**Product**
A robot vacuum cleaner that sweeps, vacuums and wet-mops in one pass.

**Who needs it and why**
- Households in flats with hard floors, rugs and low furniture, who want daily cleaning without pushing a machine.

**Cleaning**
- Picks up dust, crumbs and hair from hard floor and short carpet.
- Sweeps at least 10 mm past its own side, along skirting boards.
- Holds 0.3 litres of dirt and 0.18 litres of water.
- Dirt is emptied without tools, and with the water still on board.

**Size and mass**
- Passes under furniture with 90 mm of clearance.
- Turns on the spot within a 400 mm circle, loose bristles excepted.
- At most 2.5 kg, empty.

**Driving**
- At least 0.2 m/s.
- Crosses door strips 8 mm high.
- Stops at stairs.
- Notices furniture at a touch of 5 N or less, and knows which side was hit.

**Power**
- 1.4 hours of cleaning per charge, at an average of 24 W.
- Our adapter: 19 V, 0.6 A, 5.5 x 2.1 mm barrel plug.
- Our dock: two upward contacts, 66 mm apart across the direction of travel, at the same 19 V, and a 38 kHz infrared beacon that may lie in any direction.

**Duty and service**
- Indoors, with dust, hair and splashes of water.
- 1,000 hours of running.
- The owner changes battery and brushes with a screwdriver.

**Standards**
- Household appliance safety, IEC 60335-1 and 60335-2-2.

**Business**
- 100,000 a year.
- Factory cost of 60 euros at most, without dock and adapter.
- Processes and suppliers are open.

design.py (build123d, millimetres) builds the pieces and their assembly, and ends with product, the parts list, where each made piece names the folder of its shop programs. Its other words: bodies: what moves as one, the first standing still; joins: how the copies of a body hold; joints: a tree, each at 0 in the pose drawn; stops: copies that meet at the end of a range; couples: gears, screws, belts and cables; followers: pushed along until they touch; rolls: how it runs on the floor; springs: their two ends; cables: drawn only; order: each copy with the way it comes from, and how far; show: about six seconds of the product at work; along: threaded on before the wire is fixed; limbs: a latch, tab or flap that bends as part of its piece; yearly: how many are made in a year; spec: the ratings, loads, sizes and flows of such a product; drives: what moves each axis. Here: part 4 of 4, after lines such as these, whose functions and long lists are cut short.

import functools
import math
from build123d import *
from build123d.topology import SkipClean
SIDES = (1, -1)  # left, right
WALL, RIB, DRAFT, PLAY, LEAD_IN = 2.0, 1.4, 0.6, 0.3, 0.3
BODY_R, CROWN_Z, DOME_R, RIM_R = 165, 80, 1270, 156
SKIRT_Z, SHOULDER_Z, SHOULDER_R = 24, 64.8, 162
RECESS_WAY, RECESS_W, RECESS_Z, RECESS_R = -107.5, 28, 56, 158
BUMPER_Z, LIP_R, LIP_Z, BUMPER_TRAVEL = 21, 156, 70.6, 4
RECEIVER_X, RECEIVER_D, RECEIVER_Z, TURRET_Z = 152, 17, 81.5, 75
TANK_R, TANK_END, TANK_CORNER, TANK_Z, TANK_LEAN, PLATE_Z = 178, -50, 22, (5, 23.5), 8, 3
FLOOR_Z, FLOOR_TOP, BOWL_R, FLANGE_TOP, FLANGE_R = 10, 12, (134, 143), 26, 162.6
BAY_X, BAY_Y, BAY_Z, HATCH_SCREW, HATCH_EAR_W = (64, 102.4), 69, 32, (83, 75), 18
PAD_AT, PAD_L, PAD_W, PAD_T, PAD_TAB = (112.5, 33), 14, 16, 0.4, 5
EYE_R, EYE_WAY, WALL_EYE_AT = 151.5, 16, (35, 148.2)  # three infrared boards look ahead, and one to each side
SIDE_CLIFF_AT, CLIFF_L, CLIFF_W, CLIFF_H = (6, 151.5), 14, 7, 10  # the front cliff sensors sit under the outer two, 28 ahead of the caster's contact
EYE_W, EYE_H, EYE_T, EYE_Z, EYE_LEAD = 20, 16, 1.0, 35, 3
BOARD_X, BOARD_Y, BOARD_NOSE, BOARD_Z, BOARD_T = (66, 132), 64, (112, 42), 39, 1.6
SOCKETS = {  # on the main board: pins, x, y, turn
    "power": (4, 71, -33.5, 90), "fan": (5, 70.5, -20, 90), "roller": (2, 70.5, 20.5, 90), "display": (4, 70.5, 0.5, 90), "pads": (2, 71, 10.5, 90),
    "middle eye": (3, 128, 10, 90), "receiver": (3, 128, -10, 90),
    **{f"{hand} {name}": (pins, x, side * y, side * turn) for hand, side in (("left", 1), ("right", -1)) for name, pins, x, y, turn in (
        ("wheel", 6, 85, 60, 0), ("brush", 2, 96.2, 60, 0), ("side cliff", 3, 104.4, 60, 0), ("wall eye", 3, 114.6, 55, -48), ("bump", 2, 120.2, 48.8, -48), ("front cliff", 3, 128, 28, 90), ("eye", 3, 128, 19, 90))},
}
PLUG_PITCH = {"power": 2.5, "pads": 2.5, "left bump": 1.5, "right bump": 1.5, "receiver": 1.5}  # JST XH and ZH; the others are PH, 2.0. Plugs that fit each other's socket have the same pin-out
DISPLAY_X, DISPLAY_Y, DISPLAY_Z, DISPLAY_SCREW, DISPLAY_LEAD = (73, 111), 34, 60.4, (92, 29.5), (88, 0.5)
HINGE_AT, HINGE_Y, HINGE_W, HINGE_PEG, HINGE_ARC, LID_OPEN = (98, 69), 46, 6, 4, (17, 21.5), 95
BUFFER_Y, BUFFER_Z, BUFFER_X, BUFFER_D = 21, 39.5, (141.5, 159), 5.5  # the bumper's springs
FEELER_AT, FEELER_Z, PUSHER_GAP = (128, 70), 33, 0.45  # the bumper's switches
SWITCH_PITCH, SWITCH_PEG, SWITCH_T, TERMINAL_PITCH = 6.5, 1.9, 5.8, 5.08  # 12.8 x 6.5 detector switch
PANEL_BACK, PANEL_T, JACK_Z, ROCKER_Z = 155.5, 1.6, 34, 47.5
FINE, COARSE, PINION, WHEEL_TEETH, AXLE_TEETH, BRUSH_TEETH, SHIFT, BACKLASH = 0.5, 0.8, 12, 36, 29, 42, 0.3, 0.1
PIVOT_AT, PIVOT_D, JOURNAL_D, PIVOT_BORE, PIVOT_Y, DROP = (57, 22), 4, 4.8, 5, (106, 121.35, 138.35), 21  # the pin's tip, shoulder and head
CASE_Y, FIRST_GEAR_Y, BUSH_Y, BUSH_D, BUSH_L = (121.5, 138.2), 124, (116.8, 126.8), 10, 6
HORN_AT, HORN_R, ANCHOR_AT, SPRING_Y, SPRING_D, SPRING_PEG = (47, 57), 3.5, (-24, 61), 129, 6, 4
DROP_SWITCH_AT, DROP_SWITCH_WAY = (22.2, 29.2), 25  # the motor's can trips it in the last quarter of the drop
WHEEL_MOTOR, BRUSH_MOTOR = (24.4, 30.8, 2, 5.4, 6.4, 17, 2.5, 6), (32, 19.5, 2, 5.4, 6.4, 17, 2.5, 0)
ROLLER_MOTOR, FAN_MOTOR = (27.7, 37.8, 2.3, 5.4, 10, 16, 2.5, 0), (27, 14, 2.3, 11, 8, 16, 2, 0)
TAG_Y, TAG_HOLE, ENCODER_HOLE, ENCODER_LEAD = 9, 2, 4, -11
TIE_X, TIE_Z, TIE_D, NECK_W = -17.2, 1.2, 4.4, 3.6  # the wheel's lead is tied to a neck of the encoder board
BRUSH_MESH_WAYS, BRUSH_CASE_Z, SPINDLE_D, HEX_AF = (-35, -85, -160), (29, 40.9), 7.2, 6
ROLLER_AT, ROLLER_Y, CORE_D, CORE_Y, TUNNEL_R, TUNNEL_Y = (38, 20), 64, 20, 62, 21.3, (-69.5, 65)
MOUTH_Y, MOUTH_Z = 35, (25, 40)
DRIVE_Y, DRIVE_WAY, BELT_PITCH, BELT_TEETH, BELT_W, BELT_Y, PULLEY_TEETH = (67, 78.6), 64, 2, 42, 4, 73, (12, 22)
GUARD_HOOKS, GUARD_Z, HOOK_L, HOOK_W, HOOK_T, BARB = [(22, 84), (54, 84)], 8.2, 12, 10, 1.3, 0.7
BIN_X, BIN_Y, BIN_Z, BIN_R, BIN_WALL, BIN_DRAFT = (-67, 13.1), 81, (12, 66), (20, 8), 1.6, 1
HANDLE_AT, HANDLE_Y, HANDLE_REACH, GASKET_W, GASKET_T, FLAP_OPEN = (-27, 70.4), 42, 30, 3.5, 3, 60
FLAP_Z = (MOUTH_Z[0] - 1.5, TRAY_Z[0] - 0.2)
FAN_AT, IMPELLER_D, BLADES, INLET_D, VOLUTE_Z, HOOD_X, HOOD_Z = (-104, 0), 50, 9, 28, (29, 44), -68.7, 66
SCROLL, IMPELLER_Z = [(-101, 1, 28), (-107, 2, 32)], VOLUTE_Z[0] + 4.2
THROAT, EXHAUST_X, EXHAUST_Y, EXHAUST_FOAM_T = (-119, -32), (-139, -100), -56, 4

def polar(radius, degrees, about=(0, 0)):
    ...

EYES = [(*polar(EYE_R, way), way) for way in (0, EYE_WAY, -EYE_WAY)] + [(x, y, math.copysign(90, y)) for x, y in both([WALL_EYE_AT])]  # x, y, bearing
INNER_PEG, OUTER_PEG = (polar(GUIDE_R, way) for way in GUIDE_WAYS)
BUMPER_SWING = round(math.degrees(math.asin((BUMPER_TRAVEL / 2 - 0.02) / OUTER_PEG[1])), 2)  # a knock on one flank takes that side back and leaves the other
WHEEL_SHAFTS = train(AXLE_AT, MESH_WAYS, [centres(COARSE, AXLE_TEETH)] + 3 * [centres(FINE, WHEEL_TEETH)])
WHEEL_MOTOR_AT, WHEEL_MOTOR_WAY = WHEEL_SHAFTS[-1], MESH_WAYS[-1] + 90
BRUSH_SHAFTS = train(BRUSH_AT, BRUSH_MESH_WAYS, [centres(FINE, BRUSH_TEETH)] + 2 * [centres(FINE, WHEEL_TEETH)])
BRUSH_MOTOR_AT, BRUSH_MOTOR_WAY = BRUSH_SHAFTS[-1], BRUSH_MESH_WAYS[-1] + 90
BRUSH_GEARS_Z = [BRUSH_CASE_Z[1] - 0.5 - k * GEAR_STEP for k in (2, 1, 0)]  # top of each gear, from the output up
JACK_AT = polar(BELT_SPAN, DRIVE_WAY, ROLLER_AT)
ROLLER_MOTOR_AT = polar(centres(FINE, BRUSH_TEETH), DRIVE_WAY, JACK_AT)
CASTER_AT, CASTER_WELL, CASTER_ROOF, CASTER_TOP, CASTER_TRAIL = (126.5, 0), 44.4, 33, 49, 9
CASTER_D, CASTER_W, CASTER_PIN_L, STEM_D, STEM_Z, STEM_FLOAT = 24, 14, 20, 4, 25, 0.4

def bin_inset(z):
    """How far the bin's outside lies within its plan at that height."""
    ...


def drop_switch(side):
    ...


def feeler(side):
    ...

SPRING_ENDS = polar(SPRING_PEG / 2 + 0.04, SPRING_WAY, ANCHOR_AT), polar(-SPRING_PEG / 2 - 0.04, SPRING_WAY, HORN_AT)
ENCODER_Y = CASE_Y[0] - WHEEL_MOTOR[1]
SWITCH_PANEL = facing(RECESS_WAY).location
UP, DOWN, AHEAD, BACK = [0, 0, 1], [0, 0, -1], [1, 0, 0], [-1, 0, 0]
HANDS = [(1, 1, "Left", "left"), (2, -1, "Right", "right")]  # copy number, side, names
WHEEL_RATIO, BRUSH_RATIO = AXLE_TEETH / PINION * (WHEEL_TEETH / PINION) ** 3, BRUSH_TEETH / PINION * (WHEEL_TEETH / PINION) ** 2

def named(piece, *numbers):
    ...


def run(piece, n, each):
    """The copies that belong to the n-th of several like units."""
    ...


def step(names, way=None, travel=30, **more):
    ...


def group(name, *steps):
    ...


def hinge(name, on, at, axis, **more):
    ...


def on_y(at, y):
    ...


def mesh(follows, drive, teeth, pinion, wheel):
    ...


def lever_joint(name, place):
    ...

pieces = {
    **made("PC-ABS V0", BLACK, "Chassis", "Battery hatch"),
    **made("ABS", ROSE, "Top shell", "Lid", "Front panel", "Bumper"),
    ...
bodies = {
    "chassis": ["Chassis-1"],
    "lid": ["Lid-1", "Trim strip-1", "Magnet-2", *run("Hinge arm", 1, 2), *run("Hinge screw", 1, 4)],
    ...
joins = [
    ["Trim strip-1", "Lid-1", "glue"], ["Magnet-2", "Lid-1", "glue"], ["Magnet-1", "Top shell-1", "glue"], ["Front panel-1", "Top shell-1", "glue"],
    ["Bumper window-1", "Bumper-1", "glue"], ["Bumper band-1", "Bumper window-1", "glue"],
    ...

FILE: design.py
joints = [
    hinge("lid", "chassis", on_y(HINGE_AT, 0), (0, 1, 0), range=[0, LID_OPEN], holds_by="hand"),  # shut, the magnets hold it; open, it leans past centre on its stops
    {"name": "bumper", "type": "turn-slide", "on": "chassis", "moves": "bumper", "at": [INNER_PEG[0], 0, FLANGE_TOP], "axis": BACK, "about": UP,
     "range": {"slide": [0, BUMPER_TRAVEL], "turn": [-BUMPER_SWING, BUMPER_SWING]}, "after": {"bumper.slide": BUMPER_TRAVEL / 2}},
    {"name": "bin", "type": "slide", "on": "chassis", "moves": "bin", "at": [HANDLE_AT[0], 0, BIN_Z[0]], "axis": UP, "range": [0, 70], "comes_out": True, "holds_by": "hand", "after": {"lid": LID_OPEN}},  # its weight and the two gaskets keep it down
    hinge("bin handle", "bin", on_y(HANDLE_AT, 0), (0, 1, 0), range=[0, 181], holds_by="hand", after={"lid": LID_OPEN}),
    hinge("caster", "chassis", (*CASTER_AT, CASTER_ROOF), UP),
    hinge("caster roller", "caster", (CASTER_AT[0] - CASTER_TRAIL, 0, CASTER_D / 2), (0, 1, 0)),
    hinge("roller", "chassis", on_y(ROLLER_AT, 0), (0, 1, 0)),
    hinge("jack gear", "chassis", on_y(JACK_AT, BELT_Y), (0, 1, 0)),
    hinge("roller rotor", "chassis", on_y(ROLLER_MOTOR_AT, DRIVE_Y[0]), (0, 1, 0)),
    hinge("fan", "chassis", (*FAN_AT, IMPELLER_Z), UP),
    hinge("rocker", "chassis", (SWITCH_PANEL * Pos(0, ROCKER_Z, PANEL_BACK + PANEL_T + 0.75)).position, UP, range=[0, 22], holds_by=["Rocker-1", "Power switch-1"]),
]
couples = [
    {"follows": "jack gear", "drive": "roller", "between": ["Jack gear-1", "Roller pulley-1"], "belt": "Belt-1"},
    mesh("roller rotor", "jack gear", BRUSH_TEETH, "Roller pinion-1", "Jack gear-1"),
]
drives = [
    {"joint": "roller", "by": ["Roller motor-1", "Roller rotor-1"], "rated": 0.02, "peak": 0.1, "speed": 1200 * 6},
    {"joint": "fan", "by": ["Fan motor-1", "Fan rotor-1"], "rated": 0.006, "peak": 0.015, "speed": 15000 * 6},
]
stops = [
    {"joint": "lid", "at": 0, "between": ["Magnet-2", "Magnet-1"]}, {"joint": "lid", "at": LID_OPEN, "between": ["Hinge arm-1", "Front panel-1"]},
    *[{"joint": "bumper.slide", "at": at, "between": ["Bumper retainer-1", "Chassis-1"]} for at in (0, BUMPER_TRAVEL)],
    {"joint": "bin", "at": 0, "between": ["Bin-1", "Chassis-1"]},
]
followers, springs, units = [], [], []

for n, side, Hand, hand in HANDS:
    out, inward, y_axis = [0, side, 0], [0, -side, 0], (0, 1, 0)
    case, carrier, arm, wheel, brush = f"{Hand} gear case-1", f"{Hand} wheel carrier-1", f"{hand} arm", f"{hand} wheel", f"{hand} brush"
    wheel_gears = [f"Axle gear-{n}", f"Final gear-{n}", f"Idler gear-{n}", f"Cluster gear-{n}", f"Motor pinion-{n}"]
    brush_gears = [f"Brush spindle-{n}", f"Idler gear-{n + 2}", f"Cluster gear-{n + 2}", f"Motor pinion-{n + 2}"]
    wheel_train = [wheel] + [f"{wheel} {shaft}" for shaft in ("final gear", "idler", "cluster", "rotor")]
    brush_train = [brush] + [f"{brush} {shaft}" for shaft in ("idler", "cluster", "rotor")]
    bodies.update({name: [gear] for name, gear in zip(wheel_train + brush_train, wheel_gears + brush_gears)})
    bodies[arm] = [case, f"{Hand} gear cover-1", f"Wheel motor-{n}", f"Encoder board-{n}", f"Cable tie-{n}", f"Spring retainer-{2 * n}", *run("Case screw", n, 3), *run("Motor screw", n, 2), *run("Long gear pin", n, 3), *run("Bush", n, 2)]
    bodies[wheel] += [f"Axle-{n}", f"Wheel hub-{n}", f"Tyre-{n}", f"Wheel screw-{n}"]
    bodies[wheel_train[-1]] += [f"Wheel rotor-{n}", f"Encoder magnet-{n}"]
    bodies[brush] += [f"Brush hub-{n}", f"Brush screw-{n}", f"Hub insert-{n}", f"Felt washer-{n}", *run("Tuft", n, 3)]
    bodies[brush_train[-1]] += [f"Brush rotor-{n}"]
    bodies.update({f"{hand} bump lever": [f"Switch lever-{n}"], f"{hand} drop lever": [f"Switch lever-{n + 2}"]})
    joints += [hinge(arm, "chassis", on_y(PIVOT_AT, side * CASE_Y[0]), (0, -1, 0), range=[0, DROP], lifted=True)]
    joints += [hinge(name, arm, on_y(at, side * FIRST_GEAR_Y), y_axis) for name, at in zip(wheel_train, WHEEL_SHAFTS)]
    joints += [hinge(name, "chassis", (x, side * y, BRUSH_GEARS_Z[0]), (0, 0, -side)) for name, (x, y) in zip(brush_train, BRUSH_SHAFTS)]
    joints += [lever_joint(f"{hand} bump lever", feeler(side)), lever_joint(f"{hand} drop lever", drop_switch(side))]
    couples += [mesh(wheel_train[k + 1], wheel_train[k], WHEEL_TEETH if k else AXLE_TEETH, wheel_gears[k + 1], wheel_gears[k]) for k in range(4)]
    couples += [mesh(brush_train[k + 1], brush_train[k], WHEEL_TEETH if k else BRUSH_TEETH, brush_gears[k + 1], brush_gears[k]) for k in range(3)]
    drives += [{"joint": wheel, "by": [f"Wheel motor-{n}", f"Wheel rotor-{n}"], "rated": 0.1, "peak": 0.35, "speed": round(5500 / WHEEL_RATIO) * 6},
               {"joint": brush, "by": [f"Brush motor-{n}", f"Brush rotor-{n}"], "rated": 0.04, "peak": 0.15, "speed": round(5000 / BRUSH_RATIO) * 6}]
    stops += [{"joint": arm, "at": at, "between": [case, carrier]} for at in (0, DROP)]
    followers += [{"joint": f"{hand} bump lever", "between": [f"Switch lever-{n}", "Bumper-1"], "toward": -1},
                  {"joint": f"{hand} drop lever", "between": [f"Switch lever-{n + 2}", f"Wheel motor-{n}"], "toward": -1}]
    springs += [{"copy": f"Wheel spring-{n}", "from": ["chassis", on_y(SPRING_ENDS[0], side * SPRING_Y)], "to": [arm, on_y(SPRING_ENDS[1], side * SPRING_Y)]},
                {"copy": f"Bumper spring-{n}", "from": ["chassis", [BUFFER_X[0], side * BUFFER_Y, BUFFER_Z]], "to": ["bumper", [BUFFER_X[1], side * BUFFER_Y, BUFFER_Z]]}]
    joins += [[bush, case, "press"] for bush in run("Bush", n, 2)]  # each lies between a shoulder and the wheel or its gear; the gears' pins are shut in between case and cover
    joins += [[insert, f"Brush hub-{n}", "overmould"] for insert in (f"Hub insert-{n}", *run("Tuft", n, 3))]
    joins += [[f"Motor pinion-{n}", f"Wheel rotor-{n}", "press"], [f"Motor pinion-{n + 2}", f"Brush rotor-{n}", "press"], [f"Encoder magnet-{n}", f"Wheel rotor-{n}", "glue"],
              [f"Spring retainer-{2 * n - 1}", carrier, "clamp"], [f"Spring retainer-{2 * n}", case, "clamp"], [f"Cable tie-{n}", f"Encoder board-{n}", "tie"],
              [f"Encoder board-{n}", f"Wheel motor-{n}", "solder"], [f"Axle gear-{n}", f"Axle-{n}", "press"], [f"Tyre-{n}", f"Wheel hub-{n}", "overmould"],
              [f"Pivot pin-{n}", carrier, "press"], [f"Lever switch-{n + 2}", carrier, "glue"], [f"Lever switch-{n}", "Chassis-1", "glue"],
              [f"Charging pad-{n}", "Chassis-1", "glue"], [f"Wick-{n}", "Tank base-1", "press"], [f"Handle pin-{n}", "Bin cover-1", "press"]]
    units += [
        group(wheel, step(f"Wheel hub-{n}"), step(f"Tyre-{n}", in_place="poured")),  # injected round the hub
        group(arm, step(case), step(f"Bush-{2 * n - 1}", inward), step([f"Bush-{2 * n}", *run("Long gear pin", n, 3)], out),
              step([f"Wheel motor-{n}", f"Wheel rotor-{n}"], inward), step(run("Motor screw", n, 2), out), step(wheel_gears[4], out), step(wheel_gears[3], out), step(wheel_gears[2], out), step(wheel_gears[1], out),
              step(f"Axle-{n}", out, 40), step(wheel_gears[0], out), step(f"{Hand} gear cover-1", out), step(run("Case screw", n, 3), out), step(f"@{wheel}", inward, 45), step(f"Wheel screw-{n}", inward)),
        group(f"{wheel} module", step(carrier), step(f"@{arm}", out, 65), step(f"Pivot pin-{n}", out, 40), step(f"Wheel spring-{n}", out), step(run("Spring retainer", n, 2), out),
              step([f"Lever switch-{n + 2}", f"Switch lever-{n + 2}"], inward), step(f"Encoder board-{n}", inward), step(f"Encoder magnet-{n}", inward), step(f"Cable tie-{n}", in_place="tied")),
        group(f"{brush} motor", step(f"{Hand} brush cover-1"), step([f"Brush motor-{n}", f"Brush rotor-{n}"], UP), step(run("Motor screw", n + 2, 2), DOWN), step(brush_gears[3], DOWN)),
        group(f"{brush} drive", step(f"{Hand} brush case-1"), step(run("Gear pin", n, 2), UP), step(brush_gears[0], UP, 40), step(brush_gears[1], UP), step(brush_gears[2], UP), step(f"@{brush} motor", UP), step(f"Cover screw-{n}", UP)),
        group(brush, step([f"Hub insert-{n}", *run("Tuft", n, 3)]), step(f"Brush hub-{n}", in_place="poured")),  # injected round the insert and the tufts' roots
    ]

LEFT, RIGHT, OUTWARD = [0, 1, 0], [0, -1, 0], [*polar(1, RECESS_WAY), 0]
order = [
    *units,
    group("caster", step("Caster fork-1"), step("Caster stem-1", DOWN), step("Caster roller-1", DOWN), step("Caster pin-1", LEFT)),
    group("roller drive", step("Drive case-1"), step(["Drive bearing outer ring-1", "Drive bearing inner ring-1"], RIGHT), step("Gear pin-5", LEFT), step(["Roller motor-1", "Roller rotor-1"], RIGHT),
          step(run("Motor screw", 5, 2), LEFT), step("Roller pinion-1", LEFT), step("Jack gear-1", LEFT), step("Roller pulley-1", LEFT), step("Belt-1", LEFT), step("Drive cover-1", LEFT), step(named("Drive screw", 1, 2), LEFT)),
    group("roller unit", step("Roller housing-1"), step("@roller drive", LEFT, 50), step(named("Drive screw", 3, 4), LEFT), step("Inlet gasket-1", BACK)),
    group("idle bearing", step("Bearing cap-1"), step(["Idle bearing outer ring-1", "Idle bearing inner ring-1"], LEFT)),
    group("roller", step("Roller core-1"), step(run("Roller blade", 1, 2) + run("Bristle strip", 1, 2), LEFT, 130), step("Roller drive end-1", LEFT), step("Roller idle end-1", RIGHT), step("Roller pin-1", RIGHT), step("@idle bearing", RIGHT)),
    group("guard", step("Roller guard-1"), step("Scraper-1", DOWN)),
    group("fan", step("Volute-1"), step(["Fan motor-1", "Fan rotor-1"], DOWN), step(run("Fan motor screw", 1, 2), UP), step("Impeller-1", UP), step("Volute cover-1", UP), step("Fan hood-1", UP),
          step(run("Hood screw", 1, 3), UP), step("Outlet gasket-1", AHEAD), step("Exhaust foam-1", RIGHT)),
    group("switch panel", step("Switch panel-1"), step(["Power switch-1", "Rocker-1"], OUTWARD), step("Charging socket-1", OUTWARD), step("Socket nut-1", [-v for v in OUTWARD])),
    group("lid", step("Lid-1"), step("Trim strip-1", UP), step(["Magnet-2", *run("Hinge arm", 1, 2)], DOWN), step(run("Hinge screw", 1, 4), DOWN)),
    group("top", step("Top shell-1"), step("Magnet-1", UP), step("Display board-1", DOWN), step(named("Board screw", 5, 6), DOWN), step("@lid", UP, 40), step("Front panel-1", UP), step(run("Panel screw", 1, 4), DOWN)),
    group("bumper", step("Bumper-1"), step("Bumper window-1", AHEAD, 150), step("Bumper band-1", AHEAD, 130), step("Dock receiver-1", UP), step("Receiver cap-1", UP), step("Receiver disc-1", UP), step(run("Bumper spring", 1, 2), BACK)),
    group("bin cover", step("Bin cover-1"), step("Cover seal-1", DOWN), step("Bin handle-1", UP), step("Handle pin-1", LEFT), step("Handle pin-2", RIGHT)),
    group("filter tray", step("Filter tray-1"), step(["Tray seal-1", "Filter gasket-1"], UP), step("Mesh filter-1", DOWN)),
    *[group(f"eye {n}", step(f"Infrared board-{n}"), step(f"Eye holder-{n}", [*polar(1, way), 0])) for n, (_, _, way) in enumerate(EYES, 1)],
    group("main board", step("Main board-1"), step(run("Battery contact", 1, 3), DOWN)),
    group("bin", step("Bin-1"), step("Inlet flap-1", path=[[-3, 0, 0], [0, 0, 50]]), step("@filter tray", UP), step("Filter-1", UP), step("@bin cover", UP)),
    group("tank", step("Tank base-1"), step(run("Wick", 1, 2), UP), step("Tank top-1", UP), step("Filler plug-1", UP), step("Mop cloth-1", DOWN)),
    step("Chassis-1"), step(run("Charging pad", 1, 2), DOWN), step(run("Cliff sensor", 1, 4), UP, 60), step("@caster", DOWN, 55), step("Stem clip-1", BACK, 8),
    step("@roller unit", UP, 70), step(run("Housing screw", 1, 4), DOWN),
    step("@left wheel module", UP, 75), step("@right wheel module", UP, 75), step(run("Carrier screw", 1, 6), UP, 60),
    step("@left brush drive", UP, 70), step("@right brush drive", UP, 70), step(run("Brush drive screw", 1, 6), UP, 60),
    step(run("Fan mount", 1, 3), UP, 50), step("@fan", UP, 60), step(run("Fan mount", 2, 3), UP, 50), step(run("Fan washer", 1, 3), UP, 50), step(run("Fan screw", 1, 3), UP, 50),
    *[step([f"Lever switch-{n}", f"Switch lever-{n}"], UP, 40) for n in (1, 2)], *[step(f"@eye {n}", UP, 40) for n in range(1, len(EYES) + 1)],
    step("@main board", path=[[0, 0, 0.5], [3, 0, 0], [0, 0, 40]]), step(run("Board screw", 1, 4), UP, 40), step("@switch panel", UP, 50), step("@bin", UP, 70),
    step("@top", UP, 70), step(run("Shell screw", 1, 6), DOWN, 70),
    step("@bumper", AHEAD, 175), step("Bumper retainer-1", DOWN), step(run("Retainer screw", 1, 4), DOWN),
    step("Battery-1", DOWN, 40), step("Battery hatch-1", DOWN), step(run("Hatch screw", 1, 2), DOWN),
    step("@roller", path=[[0, -3.8, 0], [0, 0, -50]]), step("@guard", DOWN),
    step(run("Felt washer", 1, 2), DOWN), step("@left brush", DOWN), step("@right brush", DOWN), step(run("Brush screw", 1, 2), DOWN), step("@tank", DOWN),
]

# ---- Harness

BEND, PLUG_Z, LOOM_Z = 3.3, BOARD_Z + BOARD_T + 6, (53.5, 56, 58.5)  # bend radius in diameters; the plugs' tops; the three levels that leads cross at
CORES, WIRE_PITCH = ("red", "black", "white", "yellow", "blue", "green"), 3.6


def lead(d, socket, level, corners, pins=None, pitch=(0, 0, 0), on="chassis", held=0):
    """A bundle of diameter d, from a part round some corners to a socket of the main board. Its cores fan out to the part's
    terminals, which lie a pitch apart, and to the socket's pins. A moving part holds its first length; from there it hangs free."""
    count, x, y, turn = SOCKETS[socket]
    pins = range(count) if pins is None else pins
    plugs = [Vector(*polar((pin - (count - 1) / 2) * PLUG_PITCH.get(socket, 2), turn, (x, y)), PLUG_Z) for pin in pins]
    plug = sum(plugs, Vector()) / len(plugs)
    points = [Vector(p) for p in (*corners, (plug.X, plug.Y, level), plug)]
    ways = [(b - a).normalized() for a, b in zip(points, points[1:])]
    core = d / (1 + 1 / math.sin(math.pi / len(pins))) if len(pins) > 1 else d
    wires = []
    for k, pin in enumerate(pins):
        aside, through = Vector(polar((d - core) / 2, turn + 180 + 360 * k / len(pins))), []
        for corner, before, after in list(zip(points[1:], ways, ways[1:]))[::-1]:
            angle = before.get_angle(after)
            back = BEND * d * math.tan(math.radians(angle) / 2)
            earlier = aside.rotate(Axis((0, 0, 0), after.cross(before)), angle)
            through, aside = [(corner - before * back + earlier, before), (corner + after * back + aside, after)] + through, earlier
        start = points[0] + (Vector(pitch) * (k - (len(pins) - 1) / 2) if any(pitch) else aside)
        first = [(start, ways[0])] + [(points[0] + ways[0] * held + aside, ways[0])] * bool(held)
        through = first + through[2 if on != "chassis" else 1 if any(pitch) else 0:-1 if len(pins) > 1 else None] + [(plugs[k], ways[-1])]
        through = through[:1] + [b for a, b in zip(through, through[1:]) if (a[0] - b[0]).length > 1 or b is through[-1]]
        wires.append({"d": round(core, 1), "finish": f"{CORES[pin]} plastic",
                      "through": [[on if i < len(first) else "chassis", [round(v, 2) for v in at], [round(v, 3) for v in way]] for i, (at, way) in enumerate(through)]})
    return wires


def on_side(side, corners):
    return [(x, side * y, z) for x, y, z in corners]


def behind_panel(x, z, depth):
    return tuple((SWITCH_PANEL * Pos(x, z, PANEL_BACK + PANEL_T - depth)).position)


LOW, MID, HIGH = LOOM_Z
PASSAGE, LOOP_Z = (106.5, 84), 68.5  # between brush motor and tower; the top of the wheel leads' slack

# Rails
#   19 V, 0.6 A    adapter or dock -> side socket (lead "power") or floor pads (leads "pads"), a diode each -> charger on the main board, with an INA180 on its shunt -> rocker -> pack
#   14.4 V, 3 A    pack and its thermistor -> sprung contacts under the main board -> 3 A fuse -> rocker (lead "power") -> every drive; the rocker cuts them all
#   3.3 V, 0.4 A   19 V or 14.4 V, a diode each -> AP63203 step-down -> STM32F030 controller, gyro, sensors and display; so the charger also wakes a pack that has cut off
# Drives; the controller pulses the 12 V motors down to their voltage
#   wheel motors   DRV8870 bridges, limited to 0.4 A, which also brake them; leads "wheel"
#   brush motors   AO3400A switches with shunts that find a jam, 0.5 A stalled; leads "brush"
#   roller motor   AO3400A switch with a shunt that finds a jam, 1.8 A stalled; leads "roller"
#   fan            its own driver, 1 A; supply, speed command and speed pulse in lead "fan"
# Inputs of the controller
#   Hall encoders and drop switches by the "wheel" sockets, bumper switches by "bump", the dock receiver by "receiver",
#   five infrared boards by the "eye" sockets, four cliff sensors by the "cliff" sockets, lamps and touch key by "display"
cables = [
    *lead(2.6, "power", MID, [behind_panel(-2.5, ROCKER_Z, 16.5), behind_panel(-2.5, ROCKER_Z, 26.5), (-44, -94, ROCKER_Z), (0, -93, HIGH + 2), (27, -90, HIGH + 2), (40, -36, MID)], (0, 1), (*polar(5, RECESS_WAY + 90), 0)),
    *lead(2.2, "power", MID, [behind_panel(0, JACK_Z, 13), behind_panel(0, JACK_Z, 17), (-46, -118, JACK_Z + 4), (-44, -91, JACK_Z + 6), (0, -90, HIGH), (24, -88, HIGH), (37, -32, MID)], (2, 3)),
    *lead(2.7, "fan", MID, [(FAN_AT[0], -FAN_MOTOR[0] / 2, 20), (FAN_AT[0], -50, 20), (-74, -88, 22), (-40, -87.5, 30), (0, -87, LOW), (22, -86.5, LOW), (33, -20, MID)], range(4)),
    *lead(2, "display", LOW - 0.2, [(*DISPLAY_LEAD, DISPLAY_Z), (*DISPLAY_LEAD, LOW - 2), (112, -2, LOW - 2), (108, -30, LOW - 2), (82, -26, LOW - 2)], pitch=(0, WIRE_PITCH, 0)),  # a loop, so that it is plugged in before the shell is lowered
    *lead(1.7, "receiver", HIGH, [(RECEIVER_X - 4.8, 0, LIP_Z + 1), *[(x, y, HIGH) for x, y in ((RECEIVER_X - 4.8, 0), (140, -34), (119, -36), (116, -13))]], on="bumper", held=7.4),  # likewise, with the bumper still drawn forward
    *lead(1.7, "middle eye", LOW, [(EYES[0][0] - EYE_T / 2, 0, EYE_Z + EYE_LEAD), (142, 0, EYE_Z + EYE_LEAD), (142, 4, LOW)], pitch=(0, WIRE_PITCH, 0)),
]
for n, side, _, hand in HANDS:
    tag_x, tag_z = polar(-side * TAG_Y, DRIVE_WAY, ROLLER_MOTOR_AT)
    tag_y, pad_x = DRIVE_Y[0] - ROLLER_MOTOR[1] - 2.6, PAD_AT[0] + PAD_L / 2
    roller_y, pad_y = SOCKETS["roller"][2] - side, SOCKETS["pads"][2] + side * PLUG_PITCH["pads"] / 2
    (wheel_x, wheel_z), wheel_y = polar(-ENCODER_LEAD, WHEEL_MOTOR_WAY, WHEEL_MOTOR_AT), ENCODER_Y - 2.2
    cliff_back, cliff_z = EYE_R - CLIFF_W / 2 - 0.8, SKIRT_Z + CLIFF_H
    (eye_x, eye_y, eye_way), (wall_x, wall_y, _) = EYES[1], EYES[3]
    drop_x, drop_y, drop_z = (drop_switch(1) * Pos(-TERMINAL_PITCH / 2, -4.5, 3.5)).position
    row_x, row_z = polar(TERMINAL_PITCH, DROP_SWITCH_WAY + 90)
    bump_x, bump_y = FEELER_AT[0] - 4.5, FEELER_AT[1] - TERMINAL_PITCH / 2
    poles_x, poles_z = polar(-side, WHEEL_MOTOR_WAY - 90)  # JST SH, 1.0 pitch
    loop_x = wheel_x + (LOOP_Z - wheel_z) / math.tan(math.radians(WHEEL_MOTOR_WAY))
    cables += [
        *lead(1.2, "roller", max(tag_z, MID), [(tag_x, tag_y, tag_z), (tag_x, roller_y, tag_z), *[(tag_x, roller_y, MID)] * (tag_z < MID)], [n - 1]),
        *lead(1.3, "pads", LOW, [(pad_x, side * PAD_AT[1], FLOOR_Z + 5.5), (pad_x, side * PAD_AT[1], BAY_Z + 3), (80, pad_y, BAY_Z + 3), (60.5, pad_y, BAY_Z + 3), (60.5, pad_y, LOW)], [2 - n]),
        *lead(2.2, f"{hand} wheel", LOOP_Z, on_side(side, [(wheel_x, wheel_y, wheel_z), (loop_x, wheel_y, LOOP_Z), (69, 84, LOOP_Z)]), range(5), (poles_x, 0, poles_z), f"{hand} arm", ENCODER_LEAD - TIE_X),
        *lead(1.6, f"{hand} wheel", LOOP_Z - 1, on_side(side, [(drop_x, drop_y, drop_z), (drop_x, drop_y - 6.5, drop_z), (24, 96.5, LOOP_Z - 1), (53, 96.5, LOOP_Z - 1), (70, 87, LOOP_Z - 1)]), (3, 5), (row_x, 0, row_z)),
        *lead(1.6, f"{hand} bump", LOW, on_side(side, [(bump_x, bump_y, FEELER_Z + 3.5), (bump_x, bump_y, LOW)]), pitch=(0, TERMINAL_PITCH, 0)),
        *lead(1.7, f"{hand} front cliff", LOW, on_side(side, [(*polar(r, EYE_WAY), z) for r, z in ((cliff_back, cliff_z - 3), (cliff_back - 6.5, cliff_z - 3), (cliff_back - 6.5, LOW))])),
        *lead(1.7, f"{hand} side cliff", MID, on_side(side, [(*SIDE_CLIFF_AT, cliff_z), (*SIDE_CLIFF_AT, MID), (51, 147.2, MID), (76, 134, MID), (104, 108, MID), (*PASSAGE, MID)])),
        *lead(1.7, f"{hand} wall eye", LOW, on_side(side, [(wall_x, wall_y - 1.5, EYE_Z + EYE_LEAD), (wall_x, wall_y - 1.5, LOW), (51, 146.8, LOW), (76, 134, LOW), (104, 108, LOW), (*PASSAGE, LOW), (107.5, 68, LOW)]), pitch=(WIRE_PITCH, 0, 0)),
        *lead(1.7, f"{hand} eye", MID, on_side(side, [(*polar(-EYE_T / 2, eye_way, (eye_x, eye_y)), EYE_Z + EYE_LEAD), *[(*polar(-6.4, eye_way, (eye_x, eye_y)), z) for z in (EYE_Z + EYE_LEAD, MID)]]), pitch=(*polar(WIRE_PITCH, 90 + side * eye_way), 0)),
    ]
    for pin, pole in enumerate(SIDES):
        tag, top = polar(-pole * TAG_Y, BRUSH_MOTOR_WAY + 90, BRUSH_MOTOR_AT), BRUSH_CASE_Z[1] + WALL + BRUSH_MOTOR[1] + 1.6
        cables += lead(1.2, f"{hand} brush", top, on_side(side, [(*tag, top)]), [pin])

product = {
    "name": "Sweeping and mopping robot vacuum cleaner",
    "yearly": 100000,
    "pieces": pieces, "bodies": bodies, "joins": joins, "joints": joints, "stops": stops, "couples": couples,
    "limbs": [{"name": "inlet flap", "of": "Inlet flap-1", "box": [[-MOUTH_Y - 3, FLAP_Z[0] - 1, -1], [MOUTH_Y + 3, MOUTH_Z[1], 1]], "at": [BIN_X[1] - bin_inset(MOUTH_Z[1]) - BIN_WALL - 0.3, 0, MOUTH_Z[1]], "axis": LEFT, "range": [0, FLAP_OPEN]}],
    "followers": followers, "springs": springs, "drives": drives, "cables": cables, "order": order,
    "rolls": {"along": AHEAD, "wheels": [["left wheel", "Tyre-1"], ["right wheel", "Tyre-2"], ["caster roller", "Caster roller-1"]]},
    "show": [
        {"move": {"roll": 250, "left brush": 720, "right brush": 720, "roller": 1440, "fan": 3600, "inlet flap": FLAP_OPEN}, "seconds": 2.5, "steady": True},
        {"move": {"bumper.slide": BUMPER_TRAVEL}, "seconds": 0.3},
        {"move": {"bumper.slide": BUMPER_TRAVEL / 2, "bumper.turn": BUMPER_SWING}, "seconds": 0.3},
        {"move": {"bumper.slide": 0, "bumper.turn": 0, "roll": 170, "caster": 180, "inlet flap": 0}, "seconds": 0.8},
        {"move": {"lid": LID_OPEN}, "seconds": 1},
        {"move": {"bin handle": 90}, "seconds": 0.5},
        {"move": {"bin": 70}, "seconds": 1},
    ],
    "spec": {
        "size": [TANK_R + BODY_R, None, RECEIVER_Z], "volts": 14.4, "watts": 24, "run_hours": 1.4,
        "grams": 2200,
        "flows": [{"of": "air", "in": [ROLLER_AT[0], 0, GUARD_Z - 1], "out": [sum(EXHAUST_X) / 2, EXHAUST_Y + 2, sum(VOLUTE_Z) / 2], "open": {"inlet flap": FLAP_OPEN}}],
    },
}
